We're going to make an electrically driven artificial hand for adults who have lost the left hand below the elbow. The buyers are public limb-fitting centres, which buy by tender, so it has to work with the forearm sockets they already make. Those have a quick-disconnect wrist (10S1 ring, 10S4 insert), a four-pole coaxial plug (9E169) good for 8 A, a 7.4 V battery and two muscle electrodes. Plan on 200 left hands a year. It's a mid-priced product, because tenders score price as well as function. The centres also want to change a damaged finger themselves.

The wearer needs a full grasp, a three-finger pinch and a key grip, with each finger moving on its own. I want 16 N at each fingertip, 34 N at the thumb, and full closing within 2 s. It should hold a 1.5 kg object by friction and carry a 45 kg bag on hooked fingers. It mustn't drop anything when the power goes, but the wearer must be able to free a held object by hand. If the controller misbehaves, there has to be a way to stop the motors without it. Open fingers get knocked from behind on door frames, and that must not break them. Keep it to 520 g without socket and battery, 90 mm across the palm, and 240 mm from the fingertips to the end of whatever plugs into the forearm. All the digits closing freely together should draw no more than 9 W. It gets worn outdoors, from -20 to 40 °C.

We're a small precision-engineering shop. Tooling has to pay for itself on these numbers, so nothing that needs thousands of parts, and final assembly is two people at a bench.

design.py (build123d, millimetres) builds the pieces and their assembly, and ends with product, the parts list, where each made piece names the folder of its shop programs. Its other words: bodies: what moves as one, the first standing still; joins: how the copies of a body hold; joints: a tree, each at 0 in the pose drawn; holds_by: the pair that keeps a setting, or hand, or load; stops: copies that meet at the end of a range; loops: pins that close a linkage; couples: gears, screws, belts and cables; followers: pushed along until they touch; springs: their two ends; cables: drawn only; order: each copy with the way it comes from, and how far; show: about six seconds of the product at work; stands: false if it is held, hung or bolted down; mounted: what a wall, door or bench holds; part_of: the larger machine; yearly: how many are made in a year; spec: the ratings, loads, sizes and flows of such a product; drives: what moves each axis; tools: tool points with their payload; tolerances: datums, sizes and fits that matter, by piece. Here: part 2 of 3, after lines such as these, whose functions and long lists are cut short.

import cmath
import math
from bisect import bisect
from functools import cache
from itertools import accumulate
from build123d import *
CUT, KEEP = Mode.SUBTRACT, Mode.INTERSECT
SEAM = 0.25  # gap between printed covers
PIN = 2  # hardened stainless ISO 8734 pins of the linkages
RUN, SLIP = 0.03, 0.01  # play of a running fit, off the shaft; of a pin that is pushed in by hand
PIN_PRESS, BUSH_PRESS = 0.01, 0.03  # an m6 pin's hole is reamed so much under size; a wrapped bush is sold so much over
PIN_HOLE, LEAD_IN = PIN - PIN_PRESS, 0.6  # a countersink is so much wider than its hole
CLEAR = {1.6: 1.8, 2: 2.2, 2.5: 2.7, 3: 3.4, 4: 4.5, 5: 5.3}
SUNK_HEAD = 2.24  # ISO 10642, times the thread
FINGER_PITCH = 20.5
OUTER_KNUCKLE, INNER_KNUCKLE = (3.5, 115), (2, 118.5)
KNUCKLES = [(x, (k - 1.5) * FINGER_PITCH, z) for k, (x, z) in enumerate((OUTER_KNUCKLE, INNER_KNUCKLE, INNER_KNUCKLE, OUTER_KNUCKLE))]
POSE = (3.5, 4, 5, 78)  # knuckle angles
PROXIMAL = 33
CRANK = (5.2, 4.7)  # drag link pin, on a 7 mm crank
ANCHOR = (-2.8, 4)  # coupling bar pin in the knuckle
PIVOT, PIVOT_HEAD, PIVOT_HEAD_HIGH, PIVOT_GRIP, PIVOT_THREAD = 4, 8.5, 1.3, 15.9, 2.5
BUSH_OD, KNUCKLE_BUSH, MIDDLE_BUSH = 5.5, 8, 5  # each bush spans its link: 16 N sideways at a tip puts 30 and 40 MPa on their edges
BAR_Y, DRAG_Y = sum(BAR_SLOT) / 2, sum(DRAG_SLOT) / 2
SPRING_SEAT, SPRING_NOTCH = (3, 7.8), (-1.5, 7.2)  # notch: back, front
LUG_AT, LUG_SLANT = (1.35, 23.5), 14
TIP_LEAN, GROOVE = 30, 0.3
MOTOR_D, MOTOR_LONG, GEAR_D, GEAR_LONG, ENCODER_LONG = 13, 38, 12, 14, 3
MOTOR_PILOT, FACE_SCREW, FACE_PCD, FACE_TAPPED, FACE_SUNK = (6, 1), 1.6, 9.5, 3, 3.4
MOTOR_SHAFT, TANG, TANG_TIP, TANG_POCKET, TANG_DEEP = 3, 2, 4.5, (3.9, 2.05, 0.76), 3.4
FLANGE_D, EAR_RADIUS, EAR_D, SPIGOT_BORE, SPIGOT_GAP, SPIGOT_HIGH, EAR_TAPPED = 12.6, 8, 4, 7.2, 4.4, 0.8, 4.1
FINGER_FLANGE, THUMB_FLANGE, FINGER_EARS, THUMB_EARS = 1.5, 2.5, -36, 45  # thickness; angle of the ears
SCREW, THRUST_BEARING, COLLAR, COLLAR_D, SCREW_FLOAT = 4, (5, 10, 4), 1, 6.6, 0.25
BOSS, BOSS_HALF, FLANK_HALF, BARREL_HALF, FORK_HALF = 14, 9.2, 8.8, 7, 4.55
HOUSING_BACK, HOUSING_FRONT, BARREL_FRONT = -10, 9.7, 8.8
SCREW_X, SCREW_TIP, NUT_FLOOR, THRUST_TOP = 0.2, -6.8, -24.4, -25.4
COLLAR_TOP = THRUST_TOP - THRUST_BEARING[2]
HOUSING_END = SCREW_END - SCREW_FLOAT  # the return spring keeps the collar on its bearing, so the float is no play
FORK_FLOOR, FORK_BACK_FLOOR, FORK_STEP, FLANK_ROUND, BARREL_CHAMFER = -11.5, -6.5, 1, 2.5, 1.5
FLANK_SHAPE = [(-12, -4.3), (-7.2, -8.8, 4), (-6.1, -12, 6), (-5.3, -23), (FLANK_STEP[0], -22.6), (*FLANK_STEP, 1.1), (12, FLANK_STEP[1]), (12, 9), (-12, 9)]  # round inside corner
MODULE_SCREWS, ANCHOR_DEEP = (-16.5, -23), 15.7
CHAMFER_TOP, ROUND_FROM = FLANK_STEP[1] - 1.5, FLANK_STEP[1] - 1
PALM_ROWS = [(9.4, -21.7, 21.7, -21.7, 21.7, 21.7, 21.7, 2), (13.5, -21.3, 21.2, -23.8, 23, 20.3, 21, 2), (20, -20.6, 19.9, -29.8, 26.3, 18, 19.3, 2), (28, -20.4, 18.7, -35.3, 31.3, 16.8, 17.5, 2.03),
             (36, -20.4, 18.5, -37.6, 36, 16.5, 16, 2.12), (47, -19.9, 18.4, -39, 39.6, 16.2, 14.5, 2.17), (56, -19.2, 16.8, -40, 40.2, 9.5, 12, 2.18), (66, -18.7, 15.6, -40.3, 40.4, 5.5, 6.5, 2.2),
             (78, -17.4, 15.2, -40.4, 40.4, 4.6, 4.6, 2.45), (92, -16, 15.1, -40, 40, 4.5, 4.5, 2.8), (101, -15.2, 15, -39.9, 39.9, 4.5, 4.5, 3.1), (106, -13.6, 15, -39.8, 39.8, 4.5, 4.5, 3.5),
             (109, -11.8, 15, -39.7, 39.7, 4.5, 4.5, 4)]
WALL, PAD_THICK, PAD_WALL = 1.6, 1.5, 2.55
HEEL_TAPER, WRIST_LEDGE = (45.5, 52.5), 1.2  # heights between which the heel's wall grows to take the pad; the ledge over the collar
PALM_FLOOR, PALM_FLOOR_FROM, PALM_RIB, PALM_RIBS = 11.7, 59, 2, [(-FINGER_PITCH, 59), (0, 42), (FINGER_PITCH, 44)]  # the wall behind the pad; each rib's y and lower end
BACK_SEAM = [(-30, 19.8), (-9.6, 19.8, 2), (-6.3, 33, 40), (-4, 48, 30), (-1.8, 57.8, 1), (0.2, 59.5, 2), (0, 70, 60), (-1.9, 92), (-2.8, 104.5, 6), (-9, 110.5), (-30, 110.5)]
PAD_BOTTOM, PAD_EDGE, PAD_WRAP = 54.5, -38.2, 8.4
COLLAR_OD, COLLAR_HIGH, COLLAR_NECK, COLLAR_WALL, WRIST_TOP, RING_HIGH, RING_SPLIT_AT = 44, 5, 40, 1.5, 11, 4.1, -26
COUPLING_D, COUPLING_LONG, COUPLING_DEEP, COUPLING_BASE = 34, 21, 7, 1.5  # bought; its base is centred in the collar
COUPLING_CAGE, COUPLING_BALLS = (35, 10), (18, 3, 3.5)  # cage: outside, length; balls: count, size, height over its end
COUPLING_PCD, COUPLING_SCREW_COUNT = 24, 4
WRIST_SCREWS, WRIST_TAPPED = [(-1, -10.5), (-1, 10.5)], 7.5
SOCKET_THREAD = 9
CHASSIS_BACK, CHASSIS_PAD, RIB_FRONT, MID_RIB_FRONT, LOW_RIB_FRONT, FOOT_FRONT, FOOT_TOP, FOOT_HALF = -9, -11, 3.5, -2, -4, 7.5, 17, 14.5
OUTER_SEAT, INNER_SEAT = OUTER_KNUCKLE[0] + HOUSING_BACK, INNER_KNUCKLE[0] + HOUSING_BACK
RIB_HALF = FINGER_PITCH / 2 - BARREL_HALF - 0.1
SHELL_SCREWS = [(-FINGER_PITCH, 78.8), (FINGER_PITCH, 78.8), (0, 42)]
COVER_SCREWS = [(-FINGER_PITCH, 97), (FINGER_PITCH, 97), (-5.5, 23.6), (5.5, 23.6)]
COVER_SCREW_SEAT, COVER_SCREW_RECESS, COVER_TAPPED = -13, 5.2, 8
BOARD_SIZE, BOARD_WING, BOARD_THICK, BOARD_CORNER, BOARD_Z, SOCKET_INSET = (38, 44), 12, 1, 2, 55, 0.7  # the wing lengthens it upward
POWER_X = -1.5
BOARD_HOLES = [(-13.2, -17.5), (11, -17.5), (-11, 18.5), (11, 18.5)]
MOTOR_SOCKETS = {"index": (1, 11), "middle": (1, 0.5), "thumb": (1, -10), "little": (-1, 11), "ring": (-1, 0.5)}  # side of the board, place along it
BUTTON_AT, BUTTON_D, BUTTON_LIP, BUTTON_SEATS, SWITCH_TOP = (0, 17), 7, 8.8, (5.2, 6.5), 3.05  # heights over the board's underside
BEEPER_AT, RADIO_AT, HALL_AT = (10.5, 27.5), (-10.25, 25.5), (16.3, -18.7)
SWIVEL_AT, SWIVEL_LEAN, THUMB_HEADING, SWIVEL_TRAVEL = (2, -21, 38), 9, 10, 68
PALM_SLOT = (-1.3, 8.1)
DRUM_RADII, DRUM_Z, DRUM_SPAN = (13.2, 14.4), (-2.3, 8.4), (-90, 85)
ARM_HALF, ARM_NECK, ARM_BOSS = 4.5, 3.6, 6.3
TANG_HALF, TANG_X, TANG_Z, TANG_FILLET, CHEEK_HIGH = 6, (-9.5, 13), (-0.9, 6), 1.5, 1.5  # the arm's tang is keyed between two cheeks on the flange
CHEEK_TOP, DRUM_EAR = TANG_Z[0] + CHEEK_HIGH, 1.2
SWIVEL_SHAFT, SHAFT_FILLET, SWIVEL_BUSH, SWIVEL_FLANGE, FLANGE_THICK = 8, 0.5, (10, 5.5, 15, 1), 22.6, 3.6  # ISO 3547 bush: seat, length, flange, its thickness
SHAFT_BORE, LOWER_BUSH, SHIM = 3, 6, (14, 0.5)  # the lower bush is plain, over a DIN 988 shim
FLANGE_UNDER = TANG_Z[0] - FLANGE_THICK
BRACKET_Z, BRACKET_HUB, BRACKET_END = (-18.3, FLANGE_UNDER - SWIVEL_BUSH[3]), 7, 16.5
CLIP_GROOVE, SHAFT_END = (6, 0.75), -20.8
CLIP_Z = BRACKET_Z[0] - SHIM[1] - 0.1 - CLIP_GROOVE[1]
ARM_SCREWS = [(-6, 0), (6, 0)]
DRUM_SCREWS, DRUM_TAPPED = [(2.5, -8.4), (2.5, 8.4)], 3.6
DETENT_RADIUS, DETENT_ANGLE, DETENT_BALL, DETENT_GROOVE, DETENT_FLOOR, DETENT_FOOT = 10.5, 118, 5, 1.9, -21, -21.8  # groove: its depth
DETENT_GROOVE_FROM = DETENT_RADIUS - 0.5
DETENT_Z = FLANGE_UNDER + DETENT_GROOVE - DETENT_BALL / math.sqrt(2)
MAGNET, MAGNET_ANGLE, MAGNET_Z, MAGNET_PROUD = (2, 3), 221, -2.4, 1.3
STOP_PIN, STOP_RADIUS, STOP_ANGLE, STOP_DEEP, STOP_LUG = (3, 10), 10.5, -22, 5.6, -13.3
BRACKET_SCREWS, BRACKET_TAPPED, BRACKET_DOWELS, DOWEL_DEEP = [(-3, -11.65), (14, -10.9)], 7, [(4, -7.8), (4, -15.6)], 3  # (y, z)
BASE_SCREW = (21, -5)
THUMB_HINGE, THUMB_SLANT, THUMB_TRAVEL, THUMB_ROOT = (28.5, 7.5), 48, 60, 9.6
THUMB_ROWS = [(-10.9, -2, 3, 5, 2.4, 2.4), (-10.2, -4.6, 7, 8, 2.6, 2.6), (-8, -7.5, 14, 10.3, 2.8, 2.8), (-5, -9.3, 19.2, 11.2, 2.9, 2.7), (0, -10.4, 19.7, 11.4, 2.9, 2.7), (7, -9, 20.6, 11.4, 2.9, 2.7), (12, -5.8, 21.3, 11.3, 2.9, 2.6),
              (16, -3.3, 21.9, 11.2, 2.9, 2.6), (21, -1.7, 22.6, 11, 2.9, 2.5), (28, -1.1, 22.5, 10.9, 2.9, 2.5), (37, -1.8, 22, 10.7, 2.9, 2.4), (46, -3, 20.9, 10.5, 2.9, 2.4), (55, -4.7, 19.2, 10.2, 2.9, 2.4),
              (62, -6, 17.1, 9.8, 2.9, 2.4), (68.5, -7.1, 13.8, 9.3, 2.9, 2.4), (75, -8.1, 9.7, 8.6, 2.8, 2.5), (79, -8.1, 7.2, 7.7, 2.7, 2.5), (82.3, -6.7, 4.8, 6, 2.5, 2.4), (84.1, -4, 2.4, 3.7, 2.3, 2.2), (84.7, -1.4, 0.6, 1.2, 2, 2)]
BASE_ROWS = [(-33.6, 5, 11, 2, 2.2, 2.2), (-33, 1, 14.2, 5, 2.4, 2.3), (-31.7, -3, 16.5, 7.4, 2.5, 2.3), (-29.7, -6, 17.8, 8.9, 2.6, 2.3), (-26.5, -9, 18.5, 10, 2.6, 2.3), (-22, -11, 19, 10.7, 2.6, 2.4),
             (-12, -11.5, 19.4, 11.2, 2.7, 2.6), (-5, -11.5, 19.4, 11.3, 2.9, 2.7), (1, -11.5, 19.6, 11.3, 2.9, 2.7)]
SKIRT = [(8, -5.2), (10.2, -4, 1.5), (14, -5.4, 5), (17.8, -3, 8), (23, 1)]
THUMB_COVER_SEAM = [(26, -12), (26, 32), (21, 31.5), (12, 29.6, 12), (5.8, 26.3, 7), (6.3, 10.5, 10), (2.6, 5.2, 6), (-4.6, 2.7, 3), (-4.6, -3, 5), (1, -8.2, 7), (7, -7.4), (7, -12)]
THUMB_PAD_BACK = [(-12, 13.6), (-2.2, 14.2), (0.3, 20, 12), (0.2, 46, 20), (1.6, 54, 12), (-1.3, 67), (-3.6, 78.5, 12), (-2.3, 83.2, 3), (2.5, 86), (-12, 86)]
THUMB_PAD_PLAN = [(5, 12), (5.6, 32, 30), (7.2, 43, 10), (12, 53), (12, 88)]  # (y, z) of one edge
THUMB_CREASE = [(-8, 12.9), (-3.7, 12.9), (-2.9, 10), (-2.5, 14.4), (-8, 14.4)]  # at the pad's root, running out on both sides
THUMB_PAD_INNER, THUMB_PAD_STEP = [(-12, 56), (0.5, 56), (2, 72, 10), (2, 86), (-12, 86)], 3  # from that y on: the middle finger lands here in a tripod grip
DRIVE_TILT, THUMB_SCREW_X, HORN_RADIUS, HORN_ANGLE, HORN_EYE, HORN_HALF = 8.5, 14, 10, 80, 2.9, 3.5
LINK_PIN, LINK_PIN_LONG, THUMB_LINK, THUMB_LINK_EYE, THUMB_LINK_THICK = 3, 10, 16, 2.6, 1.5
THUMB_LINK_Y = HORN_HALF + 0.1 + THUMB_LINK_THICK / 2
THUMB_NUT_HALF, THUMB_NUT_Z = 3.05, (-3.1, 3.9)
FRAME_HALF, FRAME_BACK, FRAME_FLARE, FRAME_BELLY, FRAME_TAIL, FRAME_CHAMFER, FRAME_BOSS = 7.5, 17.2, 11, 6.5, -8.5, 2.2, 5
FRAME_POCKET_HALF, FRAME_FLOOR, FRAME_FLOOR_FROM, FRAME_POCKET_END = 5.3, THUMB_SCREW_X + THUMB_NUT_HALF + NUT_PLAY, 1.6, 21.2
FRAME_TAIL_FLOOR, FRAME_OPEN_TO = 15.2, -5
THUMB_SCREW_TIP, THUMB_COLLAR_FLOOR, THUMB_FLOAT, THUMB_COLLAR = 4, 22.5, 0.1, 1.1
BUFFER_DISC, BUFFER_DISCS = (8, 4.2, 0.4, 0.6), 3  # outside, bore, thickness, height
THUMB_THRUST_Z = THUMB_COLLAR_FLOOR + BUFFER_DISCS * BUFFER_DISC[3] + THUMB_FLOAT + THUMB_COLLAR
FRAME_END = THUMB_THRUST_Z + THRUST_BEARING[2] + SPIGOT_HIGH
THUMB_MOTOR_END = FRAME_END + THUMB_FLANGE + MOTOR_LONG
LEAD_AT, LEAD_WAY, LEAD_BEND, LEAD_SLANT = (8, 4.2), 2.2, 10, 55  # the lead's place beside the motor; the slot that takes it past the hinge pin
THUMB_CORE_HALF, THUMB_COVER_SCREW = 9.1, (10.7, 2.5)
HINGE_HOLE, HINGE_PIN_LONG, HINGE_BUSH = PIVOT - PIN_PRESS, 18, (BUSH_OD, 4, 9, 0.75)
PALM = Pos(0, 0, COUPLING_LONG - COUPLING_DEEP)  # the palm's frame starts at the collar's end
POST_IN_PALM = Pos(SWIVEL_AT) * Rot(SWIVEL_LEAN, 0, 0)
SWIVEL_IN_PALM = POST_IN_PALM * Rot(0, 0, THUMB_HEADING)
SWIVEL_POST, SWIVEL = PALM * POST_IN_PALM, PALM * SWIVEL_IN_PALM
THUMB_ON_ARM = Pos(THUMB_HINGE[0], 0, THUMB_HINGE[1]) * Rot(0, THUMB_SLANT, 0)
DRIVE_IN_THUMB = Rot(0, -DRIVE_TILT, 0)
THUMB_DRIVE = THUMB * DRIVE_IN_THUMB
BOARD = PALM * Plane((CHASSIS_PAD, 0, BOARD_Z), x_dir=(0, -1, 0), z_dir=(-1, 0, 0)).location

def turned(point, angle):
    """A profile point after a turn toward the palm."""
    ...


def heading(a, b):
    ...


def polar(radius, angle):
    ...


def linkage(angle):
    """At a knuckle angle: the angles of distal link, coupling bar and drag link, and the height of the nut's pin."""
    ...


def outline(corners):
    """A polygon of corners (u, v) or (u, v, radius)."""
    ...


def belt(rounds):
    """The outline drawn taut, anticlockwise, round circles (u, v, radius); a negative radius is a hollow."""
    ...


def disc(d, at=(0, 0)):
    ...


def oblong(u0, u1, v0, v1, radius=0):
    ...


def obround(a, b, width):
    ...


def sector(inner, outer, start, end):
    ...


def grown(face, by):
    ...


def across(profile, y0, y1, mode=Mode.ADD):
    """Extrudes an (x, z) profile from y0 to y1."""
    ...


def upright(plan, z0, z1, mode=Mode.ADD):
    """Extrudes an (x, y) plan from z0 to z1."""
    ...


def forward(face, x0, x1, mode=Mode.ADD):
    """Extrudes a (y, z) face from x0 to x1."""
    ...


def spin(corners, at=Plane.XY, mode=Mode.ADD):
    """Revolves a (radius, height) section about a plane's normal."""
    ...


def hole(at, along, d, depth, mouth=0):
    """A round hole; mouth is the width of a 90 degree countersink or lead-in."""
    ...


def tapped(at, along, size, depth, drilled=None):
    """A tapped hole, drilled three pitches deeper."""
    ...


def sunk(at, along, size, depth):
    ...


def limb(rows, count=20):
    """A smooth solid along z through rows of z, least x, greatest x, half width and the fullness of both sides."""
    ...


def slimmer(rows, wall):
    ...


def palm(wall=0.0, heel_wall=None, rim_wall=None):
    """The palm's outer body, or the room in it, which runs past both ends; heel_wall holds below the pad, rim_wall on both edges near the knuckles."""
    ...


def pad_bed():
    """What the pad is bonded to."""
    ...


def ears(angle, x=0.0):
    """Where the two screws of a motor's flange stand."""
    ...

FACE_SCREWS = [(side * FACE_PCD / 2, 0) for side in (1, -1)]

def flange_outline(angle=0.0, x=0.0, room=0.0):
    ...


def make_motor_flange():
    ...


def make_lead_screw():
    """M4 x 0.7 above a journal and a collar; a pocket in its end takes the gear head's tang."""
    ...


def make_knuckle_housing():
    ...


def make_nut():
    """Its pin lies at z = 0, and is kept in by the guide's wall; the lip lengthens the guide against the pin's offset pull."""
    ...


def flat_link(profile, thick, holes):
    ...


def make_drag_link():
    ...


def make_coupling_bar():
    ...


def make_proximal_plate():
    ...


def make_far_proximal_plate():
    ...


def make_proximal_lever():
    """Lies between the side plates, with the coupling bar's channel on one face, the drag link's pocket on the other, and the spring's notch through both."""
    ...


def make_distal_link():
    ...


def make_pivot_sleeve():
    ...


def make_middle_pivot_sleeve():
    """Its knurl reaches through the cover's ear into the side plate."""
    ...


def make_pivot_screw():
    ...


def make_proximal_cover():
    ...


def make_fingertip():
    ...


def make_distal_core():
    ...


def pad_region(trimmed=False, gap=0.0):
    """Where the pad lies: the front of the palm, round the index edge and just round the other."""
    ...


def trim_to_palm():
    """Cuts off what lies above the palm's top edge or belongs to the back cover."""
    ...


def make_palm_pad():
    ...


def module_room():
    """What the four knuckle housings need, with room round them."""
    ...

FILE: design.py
def make_palm_shell():
    with BuildPart() as recess:
        add(pad_region(gap=SEAM))
        add(pad_bed(), mode=CUT)
    with BuildPart() as slot:
        upright(sector(8, 22, -SWIVEL_TRAVEL, 0), *PALM_SLOT)
        for turn, half in ((0, TANG_HALF), (-SWIVEL_TRAVEL, ARM_HALF)):
            upright(Rot(0, 0, turn) * oblong(8, 23, -half - 0.3, half + 0.3), *PALM_SLOT)
        upright(disc(2 * DRUM_RADII[1] + 0.8), DRUM_Z[0] - 0.4, DRUM_Z[1] + 0.4)
    with BuildPart() as room:
        add(palm(PAD_WALL, WALL))
        for y, z in SHELL_SCREWS:  # bosses for the chassis screws
            forward(disc(6.4, (y, z)), RIB_FRONT, 25, CUT)
        upright(oblong(PALM_FLOOR, 25, -45, 45), PALM_FLOOR_FROM, 111, CUT)
        for y, z in PALM_RIBS:
            forward(oblong(y - PALM_RIB / 2, y + PALM_RIB / 2, z, 111), RIB_FRONT, 25, CUT)
        upright(oblong(INNER_KNUCKLE[0] + BARREL_FRONT + 0.4, 25, -FINGER_PITCH + 1, FINGER_PITCH - 1), 97, 111, CUT)
        upright(oblong(-30, 30, -45, 45), 0, WRIST_TOP + WRIST_LEDGE, CUT)
        upright(disc(COLLAR_NECK - 3), 0, WRIST_TOP + 2)
        upright(disc(COLLAR_NECK + 0.3), 0, WRIST_TOP + 0.3)
    with BuildPart() as shell:
        add(palm())
        add(recess.part, mode=CUT)
        add(room.part, mode=CUT)
        trim_to_palm()
        add(module_room(), mode=CUT)
        x, y, z = KNUCKLES[3]  # under the pad, two notches take the square corners of the outer knuckle housings
        notch = y + BARREL_HALF - BARREL_CHAMFER
        for span in ((notch, 45), (PAD_EDGE - SEAM, -notch)):
            upright(oblong(x + BARREL_FRONT - BARREL_CHAMFER, 25, *span), z + CHAMFER_TOP - SEAM, 111, CUT)
        add(SWIVEL_IN_PALM * slot.part, mode=CUT)
        x, y, z = KNUCKLES[0]  # room for the index motor's can
        end = z + HOUSING_END - FINGER_FLANGE - MOTOR_LONG + ENCODER_LONG
        upright(disc(MOTOR_D + 2 * SEAM, (x + SCREW_X, y)), end - 0.5, z + HOUSING_END, CUT)
        for y, z in SHELL_SCREWS:
            hole((RIB_FRONT, y, z), (1, 0, 0), 3.5, 5.5)
    return shell.part


def swivel_point(y, z):
    """A point of the swivel bracket's back, as (y, z) on the chassis."""
    return tuple((POST_IN_PALM * Pos(0, y, z)).position)[1:]


def board_point(x, y):
    """A point of the board, as (y, z) on chassis and cover."""
    return -x, BOARD_Z + y


def make_back_cover():
    """Its button."""
    button, (inner, outer) = board_point(*BUTTON_AT), [CHASSIS_PAD - high for high in BUTTON_SEATS]
    with BuildPart() as room:
        add(palm(WALL))
        upright(oblong(-30, 30, -45, 45), PALM_ROWS[-1][0] - 1.3, 115, CUT)
        for y, z in COVER_SCREWS:
            forward(disc(7.2, (y, z)), -30, CHASSIS_PAD, CUT)
        forward(disc(BUTTON_LIP + 2, button), -30, inner, CUT)
        forward(oblong(OUTER_SEAT - 10, 10 - OUTER_SEAT, 100, 115), INNER_SEAT - SEAM, 20)
    with BuildPart() as cover:
        add(palm())
        add(room.part, mode=CUT)
        across(outline(BACK_SEAM), -45, 45, KEEP)
        add(module_room(), mode=CUT)
        for y, z in COVER_SCREWS:
            hole((-30, y, z), (1, 0, 0), COVER_SCREW_RECESS, 30 + COVER_SCREW_SEAT)
            hole((-30, y, z), (1, 0, 0), CLEAR[2.5] + 0.3, 20)
        forward(disc(BUTTON_LIP + 0.4, button), -30, outer, CUT)
        forward(disc(BUTTON_D, button), -30, CHASSIS_PAD, CUT)
        for step in (-2, 0, 2):
            forward(disc(1, board_point(BEEPER_AT[0] + step, BEEPER_AT[1])), -30, CHASSIS_PAD, CUT)
    return cover.part


MODULE_SCREW_SEATS = [(CHASSIS_PAD if x == INNER_KNUCKLE[0] else CHASSIS_BACK, y, z + dz) for x, y, z in KNUCKLES for dz in MODULE_SCREWS]
BOARD_SCREWS = [board_point(*at) for at in BOARD_HOLES]
CHASSIS_SHAPE = [(-FOOT_HALF, WRIST_TOP), (FOOT_HALF, WRIST_TOP), (FOOT_HALF, 21, 4), (24, 42, 10), (24, 82, 4), (34.3, 86, 2), (34.3, 102, 2), (24, 102, 3.2), (21, 104.8, 2), (-21, 104.8, 2), (-24, 102, 3.2), (-34.3, 102, 2),
                 (-34.3, 86, 2), (-24, 82, 4), (-24, 74, 2), (-13.7, 66, 4), (-13.7, 42), (-12.6, 33.7, 1.6), (-26.5, 31.5, 3), (-26, 23.2, 3.5), (-FOOT_HALF, 19.5, 3.2)]
CHASSIS_WINDOWS = [((10.25, 44.5), (10.25, 64), 7), ((0, 21), (0, 24), 6.6), *[((y, 81.3), (y, 85), 7) for y in (-10.25, 10.25)]]
RIB_POCKETS = [[(15.6, 30, 1.9), (20.4, 42, 1.8)], [(7.4, 30.3, 1.7), (1.5, 36, 1.7)], *[[(y, 84, 1.8), (y, 88.5, 1.8)] for y in (-FINGER_PITCH, FINGER_PITCH)]]
BRACKET_PAD = [(-30, 15), (-3, 15), (-3, 26.2, 1.6), (-1.3, 27.5, 1.6), (-1.3, 33.2, 2), (-30, 33.2)]
PLATEAU_FROM = BOARD_Z + BOARD_SIZE[1] / 2 + BOARD_WING + 1


def make_chassis():
    """A ribbed plate behind the motors, with a seat for each knuckle housing, a thick ear for the thumb's bracket and a foot on the wrist."""
    rib, shoulder = RIB_HALF, FLANK_SHAPE[3][1] - 0.3
    outer_top, inner_top = OUTER_KNUCKLE[1] + shoulder, INNER_KNUCKLE[1] + shoulder
    socket = SOCKET_THREAD / 2 + 0.25
    with BuildPart() as chassis:
        forward(outline(CHASSIS_SHAPE), CHASSIS_BACK, OUTER_SEAT)
        forward(oblong(-24, 24, PLATEAU_FROM, 110, 2), CHASSIS_PAD, CHASSIS_BACK)
        forward(outline(BRACKET_PAD), CHASSIS_PAD, CHASSIS_BACK)
        for at in (*BOARD_SCREWS, COVER_SCREWS[3]):
            forward(disc(5, at), CHASSIS_PAD, CHASSIS_BACK)
        for y in (-FINGER_PITCH, 0, FINGER_PITCH):
            forward(oblong(y - rib, y + rib, 85, 102), OUTER_SEAT, LOW_RIB_FRONT)
        forward(oblong(-FINGER_PITCH - rib, rib - FINGER_PITCH, 75.5, outer_top, 1), OUTER_SEAT, RIB_FRONT)
        forward(outline([(-rib, inner_top), (-rib, 37, 6), (7.5, 26.8, 3.2), (7.5, FOOT_TOP, 3.2), (2, FOOT_TOP), (2, WRIST_TOP), (FOOT_HALF, WRIST_TOP), (FOOT_HALF, 21, 4), (FINGER_PITCH + rib, 42, 10), (FINGER_PITCH + rib, outer_top), (FINGER_PITCH - rib, outer_top),
                         (FINGER_PITCH - rib, 42, 6), (11.8, 29, 3.2), (rib, 38, 6), (rib, inner_top)]), OUTER_SEAT, RIB_FRONT)
        forward(oblong(-FOOT_HALF, FOOT_HALF, WRIST_TOP, FOOT_TOP), OUTER_SEAT, FOOT_FRONT)
        forward(outline(CHASSIS_SHAPE), CHASSIS_PAD, FOOT_FRONT, KEEP)
        forward(oblong(-30, 30, 47, 75.5), MID_RIB_FRONT, FOOT_FRONT, CUT)
        forward(oblong(-10, 10, 75, 100), MID_RIB_FRONT, FOOT_FRONT, CUT)
        for _, y, z in KNUCKLES[1:3]:
            forward(oblong(y - FINGER_PITCH / 2 + rib, y + FINGER_PITCH / 2 - rib, PLATEAU_FROM - 5, 112, 3.2), INNER_SEAT, OUTER_SEAT, CUT)
        for window in CHASSIS_WINDOWS:
            forward(obround(*window), CHASSIS_PAD, OUTER_SEAT, CUT)
        for pocket in RIB_POCKETS:
            forward(belt(pocket), OUTER_SEAT, RIB_FRONT, CUT)
        for at in MODULE_SCREW_SEATS:
            sunk(at, (1, 0, 0), 2.5, 3)
        for y, z in SHELL_SCREWS:
            sunk((CHASSIS_BACK, y, z), (1, 0, 0), 2.5, RIB_FRONT - CHASSIS_BACK)
        for at in BRACKET_SCREWS:
            sunk((CHASSIS_PAD, *swivel_point(*at)), (1, 0, 0), 3, OUTER_SEAT - CHASSIS_PAD)
        for at in BRACKET_DOWELS:
            forward(disc(PIN + SLIP, swivel_point(*at)), CHASSIS_PAD, OUTER_SEAT, CUT)
        for y, z in COVER_SCREWS:
            tapped((CHASSIS_PAD, y, z), (1, 0, 0), 2.5, COVER_TAPPED)
        for y, z in BOARD_SCREWS:
            hole((CHASSIS_PAD, y, z), (1, 0, 0), 2, OUTER_SEAT - CHASSIS_PAD)
        spin([(0, WRIST_TOP), (socket, WRIST_TOP), (socket, FOOT_TOP + 0.3), (0, FOOT_TOP + 0.3 + 0.6 * socket)], mode=CUT)
        for x, y in WRIST_SCREWS:
            tapped((x, y, WRIST_TOP), (0, 0, 1), 4, WRIST_TAPPED)
    return chassis.part


COUPLING_SCREWS = [polar(COUPLING_PCD / 2, 360 * (k + 0.5) / COUPLING_SCREW_COUNT) for k in range(COUPLING_SCREW_COUNT)]


def collar_inside():
    """The hollow of the collar as (radius, z), from its mouth to the seat of the coupling."""
    skirt, neck, seat = COLLAR_OD / 2 - COLLAR_WALL, COLLAR_NECK / 2 - COLLAR_WALL, COUPLING_D / 2
    step, ledge = COLLAR_HIGH - COLLAR_WALL, COUPLING_DEEP - 2
    return [(skirt, 0), (skirt, step), (neck, step), (neck, ledge), (seat + 0.4, ledge), (seat, ledge + 0.4), (seat, COUPLING_DEEP)]


def make_wrist_collar():
    r, neck = COLLAR_OD / 2, COLLAR_NECK / 2
    with BuildPart() as collar:
        spin([(r - 0.3, 0), (r, 0.3), (r, COLLAR_HIGH - 0.2), (r - 0.2, COLLAR_HIGH), (neck, COLLAR_HIGH), (neck, WRIST_TOP - 0.5), (neck - 0.5, WRIST_TOP), (SOCKET_THREAD / 2, WRIST_TOP),
              (SOCKET_THREAD / 2, COUPLING_DEEP), *collar_inside()[::-1]])
        for x, y in WRIST_SCREWS:
            sunk((x, y, COUPLING_DEEP), (0, 0, 1), 4, WRIST_TOP - COUPLING_DEEP)
        for at in COUPLING_SCREWS:
            upright(disc(3, at), COUPLING_DEEP, WRIST_TOP, CUT)
    return collar.part


def make_wrist_ring():
    r, bore = COLLAR_OD / 2, COLLAR_NECK / 2 + 0.1
    with BuildPart() as ring:
        spin([(bore, 0), (r - 0.2, 0), (r, 0.2), (r, RING_HIGH - 0.3), (r - 0.3, RING_HIGH), (bore, RING_HIGH)])
        upright(oblong(0, r + 1, -SEAM / 2, SEAM / 2), 0, RING_HIGH, CUT)
    return ring.part


def make_board():
    """The bare controller board."""
    with BuildPart() as board:
        with BuildSketch():
            with Locations((0, BOARD_WING / 2)):
                RectangleRounded(BOARD_SIZE[0], BOARD_SIZE[1] + BOARD_WING, BOARD_CORNER)
            with Locations(*BOARD_HOLES):
                Circle(CLEAR[2] / 2, mode=CUT)
        extrude(amount=BOARD_THICK)
    return board.part


# ---- Thumb

BRACKET_BACK = OUTER_SEAT - SWIVEL_AT[0]
DETENT_AT, STOP_AT = polar(DETENT_RADIUS, DETENT_ANGLE), polar(STOP_RADIUS, STOP_ANGLE)
DETENT_GROOVES = [DETENT_ANGLE - THUMB_HEADING + turn for turn in (0, SWIVEL_TRAVEL)]
STOP_ENDS = [STOP_ANGLE - THUMB_HEADING + turn for turn in (0, SWIVEL_TRAVEL)]
HORN = turned((0, HORN_RADIUS), HORN_ANGLE)
ARM_HORN = tuple(a + b for a, b in zip(THUMB_HINGE, turned(HORN, THUMB_SLANT - DRIVE_TILT)))
THUMB_LINK_SLANT = math.degrees(math.asin((THUMB_SCREW_X - HORN[0]) / THUMB_LINK))
THUMB_NUT_AT = (THUMB_SCREW_X, HORN[1] + turned((0, THUMB_LINK), THUMB_LINK_SLANT)[1])


def make_swivel_bracket():
    """Carries the swivel's two bushes, its detent and its stop pin."""
    (low, high), (seat, _, flange, _), (stop, _) = BRACKET_Z, SWIVEL_BUSH, STOP_PIN
    with BuildPart() as bracket:
        upright(belt([(BRACKET_BACK + 1, 1.3 - BRACKET_HUB, 1), (0, 0, BRACKET_HUB), (BRACKET_BACK + 4, BRACKET_END - 1.5, 1.5), (BRACKET_BACK + 1, BRACKET_END - 1, 1)]), low, high)
        upright(belt([(0, 0, flange / 2), (*STOP_AT, stop / 2 + 1.3)]), STOP_LUG, high)
        upright(disc(DETENT_BALL + 1.65, DETENT_AT), DETENT_FOOT, low)
        for z, way in ((low, 1), (high, -1)):
            hole((0, 0, z), (0, 0, way), seat, (high - low) / 2, seat + LEAD_IN)
        hole((*DETENT_AT, high), (0, 0, -1), DETENT_BALL + RUN, high - DETENT_FLOOR)
        hole((*STOP_AT, high), (0, 0, -1), stop - PIN_PRESS, STOP_DEEP, stop + LEAD_IN)
        for y, z in BRACKET_SCREWS:
            hole((BRACKET_BACK, y, z), (1, 0, 0), 3, BRACKET_TAPPED)
        for y, z in BRACKET_DOWELS:
            hole((BRACKET_BACK, y, z), (1, 0, 0), PIN_HOLE, DOWEL_DEEP, PIN + LEAD_IN)
    return bracket.part


def stop_notch():
    """The notch in the flange's rim that the stop pin runs in."""
    r = STOP_PIN[0] / 2 + 0.05
    return belt([(*polar(STOP_RADIUS, STOP_ENDS[0]), r), (*polar(STOP_RADIUS + 5, STOP_ENDS[0]), r), (*polar(STOP_RADIUS + 9, sum(STOP_ENDS) / 2), r), (*polar(STOP_RADIUS + 5, STOP_ENDS[1]), r),
                 (*polar(STOP_RADIUS, STOP_ENDS[1]), r), (0, 0, r + 0.1 - STOP_RADIUS)])

MAGNET_AT, MAGNET_WAY = (*polar(SWIVEL_FLANGE / 2, MAGNET_ANGLE), MAGNET_Z), (*polar(-1, MAGNET_ANGLE), 0)


def make_swivel_shaft():
    """A hardened hollow shaft under a flange with a channel for the thumb arm, and two grooves for the detent's ball."""
    r, rim, bore, groove, lip = (SWIVEL_SHAFT - RUN) / 2, SWIVEL_FLANGE / 2, SHAFT_BORE / 2, CLIP_GROOVE[0] / 2, CLIP_Z + CLIP_GROOVE[1]
    with BuildPart() as detent:
        forward(outline([(-DETENT_GROOVE, 0), (DETENT_GROOVE, 0), (0, DETENT_GROOVE)]), 0, rim)
        spin([(0, 0), (DETENT_GROOVE, 0), (0, DETENT_GROOVE)])
    with BuildPart() as shaft:
        spin([(bore, CHEEK_TOP), (rim, CHEEK_TOP), (rim, FLANGE_UNDER), (r, FLANGE_UNDER, SHAFT_FILLET), (r, lip), (groove, lip), (groove, CLIP_Z), (r, CLIP_Z), (r, SHAFT_END + 0.4), (r - 0.4, SHAFT_END), (bore, SHAFT_END)])
        upright(oblong(-rim, rim, -TANG_HALF, TANG_HALF), TANG_Z[0], CHEEK_TOP, CUT)
        upright(stop_notch(), FLANGE_UNDER, CHEEK_TOP, CUT)
        add([Rot(0, 0, angle) * Pos(DETENT_GROOVE_FROM, 0, FLANGE_UNDER) * detent.part for angle in DETENT_GROOVES], mode=CUT)
        for at in ARM_SCREWS:
            upright(disc(3, at), FLANGE_UNDER, TANG_Z[0], CUT)
        for at in DRUM_SCREWS:
            tapped((*at, CHEEK_TOP), (0, 0, -1), 2, DRUM_TAPPED, CHEEK_TOP - FLANGE_UNDER)
        hole(MAGNET_AT, MAGNET_WAY, MAGNET[0] + 0.05, MAGNET[1] - MAGNET_PROUD)
    return shaft.part


def make_swivel_drum():
    """Turns with the thumb, and closes the slot in the palm from inside."""
    inner, outer = DRUM_RADII
    with BuildPart() as drum:
        upright(sector(inner, outer, *DRUM_SPAN), *DRUM_Z)
        upright(sector(inner - 1, outer + 1, 35, 90), DRUM_Z[1] - 0.8, DRUM_Z[1], CUT)  # passes under the middle finger's motor
        for x, y in DRUM_SCREWS:
            reach = (inner + 0.3) / math.hypot(x, y)
            upright(belt([(x, y, 2.2), (x * reach + 2.5, y * reach, 3)]) & disc(2 * inner + 1), CHEEK_TOP, CHEEK_TOP + DRUM_EAR)
            upright(disc(CLEAR[2], (x, y)), *TANG_Z, CUT)
        forward(oblong(-TANG_HALF - 0.2, TANG_HALF + 0.2, TANG_Z[0] - 0.2, TANG_Z[1] + 0.9), 0, outer + 1, CUT)
    return drum.part


def lead_slot_centres():
    """The path of the round saw that cuts the lead's slot: down past the hinge pin, until it touches the neck's top."""
    (x, z), reach, (along, up) = THUMB_HINGE, LEAD_BEND + PIVOT / 2 + 0.2, turned((0, 1), LEAD_SLANT)
    rise = ARM_NECK + LEAD_BEND + 0.1 - z
    end = (x - (reach - rise * along) / up, z + rise)
    return (end[0] + 25 * along, end[1] + 25 * up), end


def make_thumb_arm():
    """A tang on the swivel's flange, a boss for the hinge with a slot for the motor's lead, and the horn that the links push on."""
    (x, z), (low, high), boss = THUMB_HINGE, TANG_Z, (*THUMB_HINGE, ARM_BOSS)
    (tail, shoulder), half = TANG_X, TANG_HALF - RUN / 2
    with BuildPart() as arm:
        across(belt([(tail, low, 0), (16.2, low - 2.1, -2.1), (*BASE_SCREW, 2.9), boss, (20.2, ARM_NECK + 2.1, -2.1), (14.6, high - 4, 4), (tail, high, 0)]), -half, half)
        for side in (1, -1):
            upright(oblong(shoulder, 50, side * ARM_HALF, side * 12, TANG_FILLET), -20, 20, CUT)
        across(belt([boss, (*ARM_HORN, HORN_EYE)]), -HORN_HALF, HORN_HALF)
        for side in (1, -1):
            hole((x, side * ARM_HALF, z), (0, -side, 0), BUSH_OD, ARM_HALF, BUSH_OD + LEAD_IN)
        hole((ARM_HORN[0], HORN_HALF, ARM_HORN[1]), (0, -1, 0), LINK_PIN - PIN_PRESS, 2 * HORN_HALF, LINK_PIN + LEAD_IN)
        across(obround(*lead_slot_centres(), 2 * LEAD_BEND), -LEAD_WAY / 2, LEAD_WAY / 2, CUT)
        across(disc(2.5, BASE_SCREW), -ARM_HALF, ARM_HALF, CUT)
        for at in ARM_SCREWS:
            sunk((*at, high), (0, 0, -1), 3, high - low)
    return arm.part


THUMB_LINK_EYES = [(0, 0), (0, THUMB_LINK)]


def thumb_link_profile():
    return obround(*THUMB_LINK_EYES, 2 * THUMB_LINK_EYE)


def make_thumb_link():
    return flat_link(thumb_link_profile(), THUMB_LINK_THICK, [(at, LINK_PIN + RUN) for at in THUMB_LINK_EYES])


def make_thumb_nut():
    """A block with a trunnion for each link; its back slides on the frame's floor, and its top meets the frame when the thumb is open."""
    (low, high), reach = THUMB_NUT_Z, THUMB_LINK_Y + THUMB_LINK_THICK / 2
    with BuildPart() as nut:
        across(oblong(-THUMB_NUT_HALF, THUMB_NUT_HALF, low, high, 0.5), -HORN_HALF, HORN_HALF)
        across(disc(LINK_PIN), -reach, reach)
        upright(disc(SCREW), low, high, CUT)
    return nut.part


def frame_plan(room=0.0, back=FRAME_BACK, belly=FRAME_BELLY):
    back, half = back + room, FRAME_HALF + room
    return [(belly - room, -half), (back - FRAME_CHAMFER, -half), (back, FRAME_CHAMFER - half), (back, half - FRAME_CHAMFER), (back - FRAME_CHAMFER, half), (belly - room, half)]


@cache
def frame_sweep(room=0.0):
    """The round that the frame's tail turns in."""
    with BuildPart() as swept:
        spin([(0, -FRAME_HALF - room), *frame_plan(room)[1:5], (0, FRAME_HALF + room)], Plane.XZ)
    return swept.part


@cache
def frame_back(room=0.0):
    """What lies before the frame's chamfered back: round at the tail, and flaring from there."""
    with BuildPart() as flare:
        upright(outline(frame_plan(room, belly=-FRAME_BACK)), 0, 2 * FRAME_END)
    with BuildPart() as back:
        add(frame_sweep(room))
        add(Rot(0, FRAME_FLARE, 0) * flare.part)
    return back.part


FRAME_SHAPE = [(5, FRAME_TAIL + 2, 2), (30, FRAME_TAIL, 0), (30, FRAME_END, 0), (FRAME_BELLY, FRAME_END, 0), (FRAME_BELLY - 6, 14, -6), (0, 0, FRAME_BOSS)]
FRAME_COVER_SCREW = turned(THUMB_COVER_SCREW, DRIVE_TILT)
LEAD_GROOVE_FLOOR = LEAD_AT[0] + 1


def make_thumb_frame():
    """Hinge fork, guide of the nut and motor seat in one; its round tail turns inside the base."""
    half, mouth = FRAME_POCKET_HALF, (THUMB_SCREW_X, 0, FRAME_END)
    with BuildPart() as frame:
        across(belt(FRAME_SHAPE), -FRAME_HALF, FRAME_HALF)
        add(frame_back(), mode=KEEP)
        for start, end, corner, floor in ((-15, FRAME_POCKET_END, 2.1, FRAME_TAIL_FLOOR), (FRAME_FLOOR_FROM, FRAME_POCKET_END, 2.1, FRAME_FLOOR), (-15, FRAME_OPEN_TO, 3.1, 30)):
            forward(oblong(-half, half, start, end, corner), -10, floor, CUT)
        forward(oblong(half - LEAD_WAY, half, FRAME_POCKET_END - 3, FRAME_END), 0, LEAD_GROOVE_FLOOR, CUT)
        for side in (1, -1):
            hole((0, side * FRAME_HALF, 0), (0, -side, 0), HINGE_HOLE, FRAME_HALF, PIVOT + LEAD_IN)
        hole(mouth, (0, 0, -1), CLEAR[SCREW], FRAME_END - FRAME_POCKET_END)
        hole(mouth, (0, 0, -1), THRUST_BEARING[1], FRAME_END - THUMB_COLLAR_FLOOR, THRUST_BEARING[1] + LEAD_IN)
        for at in ears(THUMB_EARS, THUMB_SCREW_X):
            tapped((*at, FRAME_END), (0, 0, -1), 2, EAR_TAPPED, EAR_TAPPED + 0.8)
        across(disc(2, FRAME_COVER_SCREW), 0, FRAME_HALF, CUT)
    return frame.part


def base_side(gap=0.0):
    """The base's side of the seam at the thumb's root; the thumb's skirt lifts off it as the thumb bends."""
    return outline([(-14, -2), (0, 0), *[(x, z - gap, *rest) for x, z, *rest in SKIRT], (23, -45), (-14, -45)]) - disc(2 * (THUMB_ROOT + gap))


@cache
def thumb_body():
    return limb(THUMB_ROWS, 40)


@cache
def motor_room(wall=0.0):
    """What motor and lead need in the thumb, or the shell round that; it is wider in front, where the grip bends the shell."""
    rounds = [(THUMB_SCREW_X, 0, MOTOR_D / 2 + 0.3 + wall), (*LEAD_AT, LEAD_WAY / 2 + wall), (THUMB_SCREW_X - 0.5, 0, MOTOR_D / 2 + 0.3 + wall)]
    with BuildPart() as room:
        upright(belt(rounds), FRAME_END, THUMB_MOTOR_END + 0.5 + wall)
    return DRIVE_IN_THUMB * room.part


@cache
def thumb_pad_region(gap=0.0):
    with BuildPart() as region:
        across(grown(outline(THUMB_PAD_BACK), gap), -13, 13)
        across(grown(outline(THUMB_PAD_INNER), gap), THUMB_PAD_STEP - gap, 13)
        forward(grown(outline([*THUMB_PAD_PLAN, *[(-y, *rest) for y, *rest in THUMB_PAD_PLAN[::-1]]]), gap), -15, 5, KEEP)
        add(motor_room(1 - gap), mode=CUT)
    return region.part


@cache
def thumb_cover_region(gap=0.0):
    """The cover is a saddle: flat cheeks outside the body, and a back that stands clear of the frame."""
    half = THUMB_CORE_HALF
    with BuildPart() as region:
        across(grown(outline(THUMB_COVER_SEAM), gap), -13, 13)
        upright(outline([(-12, -half), (13, -half, 4), (19, -5, 3), (19, 5, 3), (13, half, 4), (-12, half)]), 9 + gap, 35, CUT)
        upright(oblong(-12, 13.4 - gap, -half, half), -15, 10, CUT)
    return region.part


def make_thumb_pad():
    with BuildPart() as pad:
        add(thumb_body())
        add(thumb_pad_region(), mode=KEEP)
    return pad.part


def make_thumb_shell():
    """Slides over motor and frame from the tip; the grip bears on the frame's belly and on both ends of the hinge pin."""
    room = 0.15
    with BuildPart() as drive:
        upright(outline(frame_plan(room, FRAME_BACK / math.cos(math.radians(FRAME_FLARE)) + FRAME_END * math.tan(math.radians(FRAME_FLARE)))), -15, FRAME_END + room)
        upright(flange_outline(THUMB_EARS, THUMB_SCREW_X, 0.2), -15, FRAME_END + THUMB_FLANGE + 2.3)
        across(belt([(-FRAME_BOSS - room, -15, 0), (10, -15, 0), (10, 17, 0), (FRAME_BELLY - room, 17, 0), (0, 0, FRAME_BOSS + 0.5)]), -FRAME_HALF - room, FRAME_HALF + room)
        across(outline([(-4.5, 0), (7, 0), (7, 22), (5, 19), (-1.5, 11, 3), (-4.5, 6)]), -FRAME_POCKET_HALF, FRAME_POCKET_HALF)  # room for the lead's slack
    with BuildPart() as seam:
        add(thumb_pad_region(GROOVE))
        across(outline(THUMB_CREASE), -13, 13)
        add(limb([(z - GROOVE * (z > 80), *rest) for z, *rest in slimmer(THUMB_ROWS, GROOVE)], 40), mode=CUT)
    with BuildPart() as shell:
        add(thumb_body())
        across(base_side(), -13, 13, CUT)
        add(seam.part, mode=CUT)
        add(thumb_pad_region(), mode=CUT)
        add(thumb_cover_region(SEAM), mode=CUT)
        add(DRIVE_IN_THUMB * drive.part, mode=CUT)
        add(motor_room(), mode=CUT)
        upright(oblong(12, 25, -10, 10), 8, 28, CUT)  # open under the cover
        for fork in (outline([(-14, -15), (5, -15), (5, 5), (0, 5), (0, 0), (-14, 0.5)]), disc(2 * ARM_BOSS + 1)):
            across(fork, -ARM_HALF - 0.3, ARM_HALF + 0.3, CUT)
        across(belt([(-14, -1, 0), (0, -1, 0), (0, 7, 0), (-7.5, 3, -1), (-14, 1.5, 0)]), -LEAD_WAY / 2 - 0.3, LEAD_WAY / 2 + 0.3, CUT)  # the lip passes over the lead
        across(disc(PIVOT), -13, 13, CUT)
        hole((THUMB_COVER_SCREW[0], 13, THUMB_COVER_SCREW[1]), (0, -1, 0), CLEAR[2] + 0.4, 8)  # wide, since the hinge pin places the shell
    return shell.part


THUMB_COVER_SEAT = 10.5


def make_thumb_cover():
    with BuildPart() as cover:
        add(thumb_body())
        add(thumb_cover_region(), mode=KEEP)
        across(base_side(), -13, 13, CUT)
        upright(outline(frame_plan(0.3)), -15, 10, CUT)
        add(DRIVE_IN_THUMB * frame_back(0.3), mode=CUT)
        x, z = THUMB_COVER_SCREW  # on the inner side
        hole((x, 13, z), (0, -1, 0), 4.6, 13 - THUMB_COVER_SEAT)
        sunk((x, THUMB_COVER_SEAT, z), (0, -1, 0), 2, 3)
    return cover.part


BASE_SCREW_SEAT = 7.5


def make_thumb_base():
    """Hugs the heel of the palm, and hides the arm."""
    x, z = BASE_SCREW
    with BuildPart() as room:
        add(THUMB_ON_ARM * limb([(z + (z > 0), *rest) for z, *rest in slimmer(BASE_ROWS[3:], WALL)], 10))
        across(disc(7.4, BASE_SCREW), ARM_HALF, 13, CUT)  # boss for its screw
    with BuildPart() as tail:
        add(frame_sweep(0.4))
        upright(oblong(-20, 20, -10, 10), -20, FRAME_TAIL - 1, CUT)
    with BuildPart() as seam:
        across(base_side(0.35), -13, 13)
        across(disc(2 * THUMB_ROOT + 3), -FRAME_HALF - 0.6, FRAME_HALF + 0.6, CUT)
        add(tail.part, mode=CUT)
    with BuildPart() as base:
        add(THUMB_ON_ARM * limb(BASE_ROWS, 18))
        add(room.part, mode=CUT)
        add(THUMB_ON_ARM * seam.part, mode=KEEP)
        upright(oblong(-20, 25, -15, 15), ARM_NECK, 30, CUT)
        forward(oblong(-ARM_HALF - 0.3, ARM_HALF + 0.3, TANG_Z[0] - 0.3, 10), 0, 25, CUT)
        add(SWIVEL_IN_PALM.inverse() * palm(-0.6), mode=CUT)
        hole((x, 13, z), (0, -1, 0), COVER_SCREW_RECESS, 13 - BASE_SCREW_SEAT)
        hole((x, 13, z), (0, -1, 0), CLEAR[2.5], 13 - ARM_HALF)
    return base.part


# ---- Bought parts, and the springs

# Wire, outside, active coils, free length. A return spring gives 8 N on an open finger and 13 N on a closed one: 30 to 50 N mm at the knuckle, where the
# finger's weight asks 11. Its wire works between 420 and 700 MPa, a safety of 1.2 for millions of full strokes, and it stays 1.8 off solid (EN 13906).
# The detent's gives 45 N in a groove and 54 N between them.
RETURN_SPRING, DETENT_SPRING = (0.7, 7, 11.25, 29.4), (0.9, 4.8, 9, 17)
DETENT_FITTED = round(DETENT_Z - DETENT_FLOOR - math.sqrt(DETENT_BALL ** 2 - (DETENT_SPRING[1] - 2 * DETENT_SPRING[0]) ** 2) / 2, 2)
MOTOR_SOCKET, POWER_SOCKET = (7, 2.8, 1.75), (15.8, 6.1, 2)  # wide, deep, high
PLUG_IN, PLUG_OUT = 2.2, 1.9


def ring(bore, outside, z0, z1):
    with BuildPart() as part:
        upright(disc(outside) - disc(bore), z0, z1)
    return part.part


def wrapped_bush(bore, seat, length):
    """ISO 3547."""
    return ring(bore, seat + BUSH_PRESS, 0, length)


def flanged_bush(bore, seat, length, flange, thick):
    """ISO 3547; its flange bears on z = 0, and is rounded into the bore."""
    r, outside = bore / 2, (seat + BUSH_PRESS) / 2
    with BuildPart() as bush:
        spin([(r, thick - length), (outside, thick - length), (outside, 0), (flange / 2, 0), (flange / 2, thick), (r, thick, thick - 0.1)])
    return bush.part


def pin(d, length):
    """ISO 8734."""
    with BuildPart() as part:
        upright(disc(d), 0, length)
        chamfer(part.edges().filter_by(GeomType.CIRCLE), d / 10)
    return part.part


def screw(size, length, kind):
    """ISO 10642 is sunk, ISO 4762 a cap, ISO 7380 a button."""
    r, key = size / 2, {2: 1.3, 2.5: 1.5, 3: 2, 4: 2.5}[size]
    head = {"sunk": [(SUNK_HEAD * r, 0), (r, r - SUNK_HEAD * r)],
            "cap": [(r + 0.7, size), (r + 0.9, size - 0.2), (r + 0.9, 0), (r, 0)],
            "button": [(r + 0.2, 0.555 * size, 1), (1.89 * r, 0.3), (1.89 * r, 0), (r, 0)]}[kind]
    top = head[0][1]
    with BuildPart() as part:
        spin([(0, top), *head, (r, 0.25 - length), (r - 0.25, -length), (0, -length)])
        upright(outline([polar(key / math.sqrt(3), 60 * k) for k in range(6)]), top - 0.44 * size, top, CUT)
    return part.part


def face_screw(length):
    """DIN 965."""
    r, head = FACE_SCREW / 2, 1.5
    with BuildPart() as part:
        spin([(0, -0.05), (head, -0.05), (head, head - FACE_SUNK / 2), (r, r - FACE_SUNK / 2), (r, 0.2 - length), (r - 0.2, -length), (0, -length)])
        for turn in (0, 90):
            upright(Rot(0, 0, turn) * oblong(-0.8, 0.8, -0.2, 0.2), -0.6, 0, CUT)
    return part.part


def gearmotor():
    """Its face lies on z = 0, with a pilot and two tapped holes; the motor's can lies between gear head and encoder."""
    r, can, (pilot, high), bore, encoder = GEAR_D / 2, MOTOR_D / 2, MOTOR_PILOT, (MOTOR_SHAFT + RUN) / 2, ENCODER_LONG - MOTOR_LONG
    with BuildPart() as motor:
        spin([(0, -MOTOR_LONG), (r - 0.4, -MOTOR_LONG), (r, 0.4 - MOTOR_LONG), (r, encoder), (can, encoder + can - r), (can, r - can - GEAR_LONG), (r, -GEAR_LONG), (r, -0.2), (r - 0.2, 0),
              ((pilot - RUN) / 2, 0), ((pilot - RUN) / 2, high), (bore, high), (bore, -3), (0, -3)])
        for at in FACE_SCREWS:
            hole((*at, 0), (0, 0, -1), FACE_SCREW, FACE_TAPPED + 0.3)
    return motor.part


def gearmotor_shaft():
    """Ordered with two flats, and chamfered to find the screw's pocket."""
    with BuildPart() as shaft:
        upright(disc(MOTOR_SHAFT), -2.95, TANG_TIP)
        for side in (1, -1):
            forward(outline([(side * y, z) for y, z in ((TANG / 2, MOTOR_PILOT[1]), (TANG / 2, TANG_TIP - 0.4), (TANG / 2 - 0.4, TANG_TIP), (2, TANG_TIP), (2, MOTOR_PILOT[1]))]), -2, 2, CUT)
    return shaft.part


def thrust_washers(bore, outside, high):
    """The shaft washer with the balls, on z = 0, and the housing washer above it."""
    return ring(bore, outside - 0.3, 0, high * 0.7), ring(bore + 0.2, outside, high * 0.7, high)


def e_clip():
    """DIN 6799, size 6."""
    with BuildPart() as clip:
        upright(disc(12) - disc(CLIP_GROOVE[0]), 0, 0.7)
        upright(oblong(0, 7, -2.6, 2.6), 0, 0.7, CUT)
    return clip.part


def ball(d):
    with BuildPart() as part:
        Sphere(d / 2)
    return part.part


def disc_spring(outside, bore, thick, high):
    """DIN 2093, about its middle plane, with its outer edge down."""
    with BuildPart() as spring:
        spin([(outside / 2, -high / 2), (outside / 2, thick - high / 2), (bore / 2, high / 2), (bore / 2, high / 2 - thick)])
    return spring.part


def wrist_coupling():
    """Its base bears on z = 0."""
    (cage, cage_long), (count, size, over), r = COUPLING_CAGE, COUPLING_BALLS, (COUPLING_D - RUN) / 2
    end, bore = -COUPLING_LONG, COUPLING_D / 2 - 1
    with BuildPart() as coupling:
        spin([(6.2, 0), (r - 0.3, 0), (r, -0.3), (r, end + cage_long), (cage / 2, end + cage_long), (cage / 2, end + 0.6), (cage / 2 - 0.6, end), (bore, end), (bore, -COUPLING_BASE), (6.2, -COUPLING_BASE)])
        with Locations((0, 0, end + over)), PolarLocations(COUPLING_D / 2, count, 10):
            Sphere(size / 2, rotation=(0, 0, 90))
        for at in COUPLING_SCREWS:
            upright(disc(CLEAR[3], at), -COUPLING_BASE, 0, CUT)
    return coupling.part


def coaxial_socket():
    """Four poles; its flange bears on z = 0."""
    with BuildPart() as socket:
        spin([(0, 9), (SOCKET_THREAD / 2 - 0.5, 9), (SOCKET_THREAD / 2, 8.5), (SOCKET_THREAD / 2, 0), (5.7, 0), (5.7, -2), (4, -2), (4, -13), (2.6, -13), (2.6, -3), (1.8, -3), (1.8, 2), (0.8, 2), (0.8, 7), (0, 7)])
    return socket.part


def board_socket(wide, deep, high):
    """Its mouth lies at x = 0 and faces +x; the rib keys the plug."""
    with BuildPart() as socket:
        upright(oblong(-deep, 0, -wide / 2, wide / 2), 0, high)
        upright(oblong(-PLUG_IN, 0, 0.6 - wide / 2, wide / 2 - 0.6), 0.4, high - 0.4, CUT)
        upright(oblong(-PLUG_IN, 0, 1, 1.6), 0.4, 0.8)
    return socket.part


def plug(wide, _, high):
    """Its flanks grip in the socket."""
    with BuildPart() as part:
        upright(oblong(-PLUG_IN, 0, 0.58 - wide / 2, wide / 2 - 0.58), 0.4, high - 0.4)
        upright(oblong(-PLUG_IN, 0, 1, 1.6), 0.4, 0.8, CUT)
        upright(oblong(0, PLUG_OUT, 0.3 - wide / 2, wide / 2 - 0.3), 0.1, high - 0.1)
    return part.part


def button():
    """A silicone boot: two lips grip the back cover, and a thin web holds the plunger just over the switch and brings it back."""
    r, lip, (inner, outer), stem = BUTTON_D / 2 + 0.05, BUTTON_LIP / 2, BUTTON_SEATS, SWITCH_TOP + 0.2
    with BuildPart() as cap:
        spin([(0, stem), (1.2, stem), (1.6, outer + 0.3), (2.1, outer + 0.3), (r - 0.7, outer - 0.1), (r - 0.7, inner - 0.7), (lip - 0.4, inner - 0.7), (lip, inner), (r, inner), (r, outer), (lip, outer), (lip, outer + 0.5),
              (r - 0.4, outer + 0.3), (2.2, outer + 0.7), (2, outer + 1.1), (0, outer + 1.2)])
    return cap.part


def coil(spring, fitted):
    wire, outside, *_ = spring
    return ring(outside - 2 * wire, outside, 0, fitted)


def spring_line(angle):
    """A return spring in its proximal link, at a knuckle angle: where it starts, its slant and its length. Each end touches its seat at one edge."""
    bar, r = linkage(angle)[1], RETURN_SPRING[1] / 2
    lug = turned([a + b for a, b in zip(ANCHOR, turned(LUG_AT, bar))], -angle)
    slant = heading(SPRING_SEAT, lug)
    lift, drop = [r * abs(math.tan(math.radians(a))) for a in (slant, bar - angle - LUG_SLANT - slant)]
    return [a + b for a, b in zip(SPRING_SEAT, turned((0, lift), slant))], slant, math.dist(SPRING_SEAT, lug) - lift - drop


RETURN_FITTED, LITTLE_RETURN_FITTED = [round(spring_line(angle)[2], 2) for angle in POSE[2:]]


def make_return_spring():
    return coil(RETURN_SPRING, RETURN_FITTED)


def make_little_return_spring():
    return coil(RETURN_SPRING, LITTLE_RETURN_FITTED)


def make_detent_spring():
    return coil(DETENT_SPRING, DETENT_FITTED)


# ---- Places

def facing(at, way):
    """Puts a part's origin at a point, with its +z along a direction."""
    return Plane(at, z_dir=way).location


def on_profile(at, angle=0.0, y=0.0):
    return Pos(at[0], y, at[1]) * Rot(0, angle, 0)


def cross(at, y):
    """Puts a pin or bush at a profile point, from y toward +y."""
    return facing((at[0], y, at[1]), (0, 1, 0))


STATES = [linkage(angle) for angle in POSE]
MODULES = [PALM * Pos(at) for at in KNUCKLES]
PROXIMALS = [module * Rot(0, angle, 0) for module, angle in zip(MODULES, POSE)]
MIDDLE_JOINTS = [link * Pos(0, 0, PROXIMAL) for link in PROXIMALS]
DISTALS = [Pos(joint.position) * Rot(0, state[0], 0) for joint, state in zip(MIDDLE_JOINTS, STATES)]
BARS = [module * on_profile(ANCHOR, state[1], BAR_Y) for module, state in zip(MODULES, STATES)]
DRAGS = [module * on_profile(turned(CRANK, angle), state[2], DRAG_Y) for module, angle, state in zip(MODULES, POSE, STATES)]
NUTS = [module * Pos(0, 0, state[3]) for module, state in zip(MODULES, STATES)]
DRIVES = [module * Pos(SCREW_X, 0, 0) for module in MODULES]
SPRINGS = [link * on_profile(*spring_line(angle)[:2]) for link, angle in zip(PROXIMALS, POSE)]
THUMB_SCREW = THUMB_DRIVE * Pos(THUMB_SCREW_X, 0, 0)
THUMB_LINKS = [THUMB_DRIVE * on_profile(HORN, THUMB_LINK_SLANT, side * THUMB_LINK_Y) for side in (-1, 1)]
DETENT = SWIVEL_POST * Pos(*DETENT_AT, 0)
COUPLING = PALM * Pos(0, 0, COUPLING_DEEP)
HEAD_SIDES = (-1, -1, 1, 1)  # the plain heads face the nearer edge of the hand
PIVOTS = list(zip(MODULES + MIDDLE_JOINTS, HEAD_SIDES * 2))
SLOT_ANGLE = 70
MOTOR_FACES = [drive * Pos(0, 0, HOUSING_END - FINGER_FLANGE) * Rot(0, 0, FINGER_EARS) for drive in DRIVES] + [THUMB_SCREW * Pos(0, 0, FRAME_END + THUMB_FLANGE) * Rot(0, 0, THUMB_EARS) * Rot(0, 180, 0)]
THRUST_PLACES = [drive * Pos(0, 0, COLLAR_TOP) for drive in DRIVES] + [THUMB_SCREW * Pos(0, 0, THUMB_THRUST_Z)]
SOCKET_PLACES = {name: BOARD * Pos(side * (BOARD_SIZE[0] / 2 - SOCKET_INSET), along, BOARD_THICK) * Rot(0, 0, 90 - 90 * side) for name, (side, along) in MOTOR_SOCKETS.items()}
POWER_PLACE = BOARD * Pos(POWER_X, SOCKET_INSET - BOARD_SIZE[1] / 2, BOARD_THICK) * Rot(0, 0, -90)
BACKWARD = (-1, 0, 0)

if __name__ == "__main__":
    housing, plate, lever, distal_link, cover = make_knuckle_housing(), make_proximal_plate(), make_proximal_lever(), make_distal_link(), make_proximal_cover()
    bar, drag, nut, lead_screw, sleeve, pivot_screw = make_coupling_bar(), make_drag_link(), make_nut(), make_lead_screw(), make_pivot_sleeve(), make_pivot_screw()
    core, tip, far_plate, middle_sleeve = make_distal_core(), make_fingertip(), make_far_proximal_plate(), make_middle_pivot_sleeve()
    bush, middle_bush, hinge_bush, buffer = wrapped_bush(PIVOT, BUSH_OD, KNUCKLE_BUSH), wrapped_bush(PIVOT, BUSH_OD, MIDDLE_BUSH), flanged_bush(PIVOT, *HINGE_BUSH), disc_spring(*BUFFER_DISC)
    pins, insert = {length: pin(PIN, length) for length in (5, 6, 8, 10, 14)}, ring(2.5, 3.5, -4, 0)
    shaft_washer, housing_washer = thrust_washers(*THRUST_BEARING)
    flange, return_spring, thumb_link = make_motor_flange(), make_return_spring(), make_thumb_link()
    motor, motor_shaft, motor_socket, motor_plug = gearmotor(), gearmotor_shaft(), board_socket(*MOTOR_SOCKET), plug(*MOTOR_SOCKET)
    sunk_2_5x6, sunk_2_5x16, sunk_3x8, sunk_4x10 = screw(2.5, 6, "sunk"), screw(2.5, 16, "sunk"), screw(3, 8, "sunk"), screw(4, 10, "sunk")
    cap_2x4, cap_2x5, cap_2x6, button_2_5x6 = screw(2, 4, "cap"), screw(2, 5, "cap"), screw(2, 6, "cap"), screw(2.5, 6, "button")
    face_4, face_5, sunk_3x10, button_3x5 = face_screw(4), face_screw(5), screw(3, 10, "sunk"), screw(3, 5, "button")
    assembly = Compound(children=[
        PALM * make_palm_shell(),  # Palm shell-1
        PALM * make_palm_pad(),  # Palm pad-1
        PALM * make_back_cover(),  # Back cover-1
        PALM * make_chassis(),  # Chassis-1

        PALM * make_wrist_collar(),  # Wrist collar-1
        PALM * Pos(0, 0, COLLAR_HIGH + 0.15) * Rot(0, 0, RING_SPLIT_AT) * make_wrist_ring(),  # Wrist ring-1
        COUPLING * coaxial_socket(),  # Coaxial socket-1
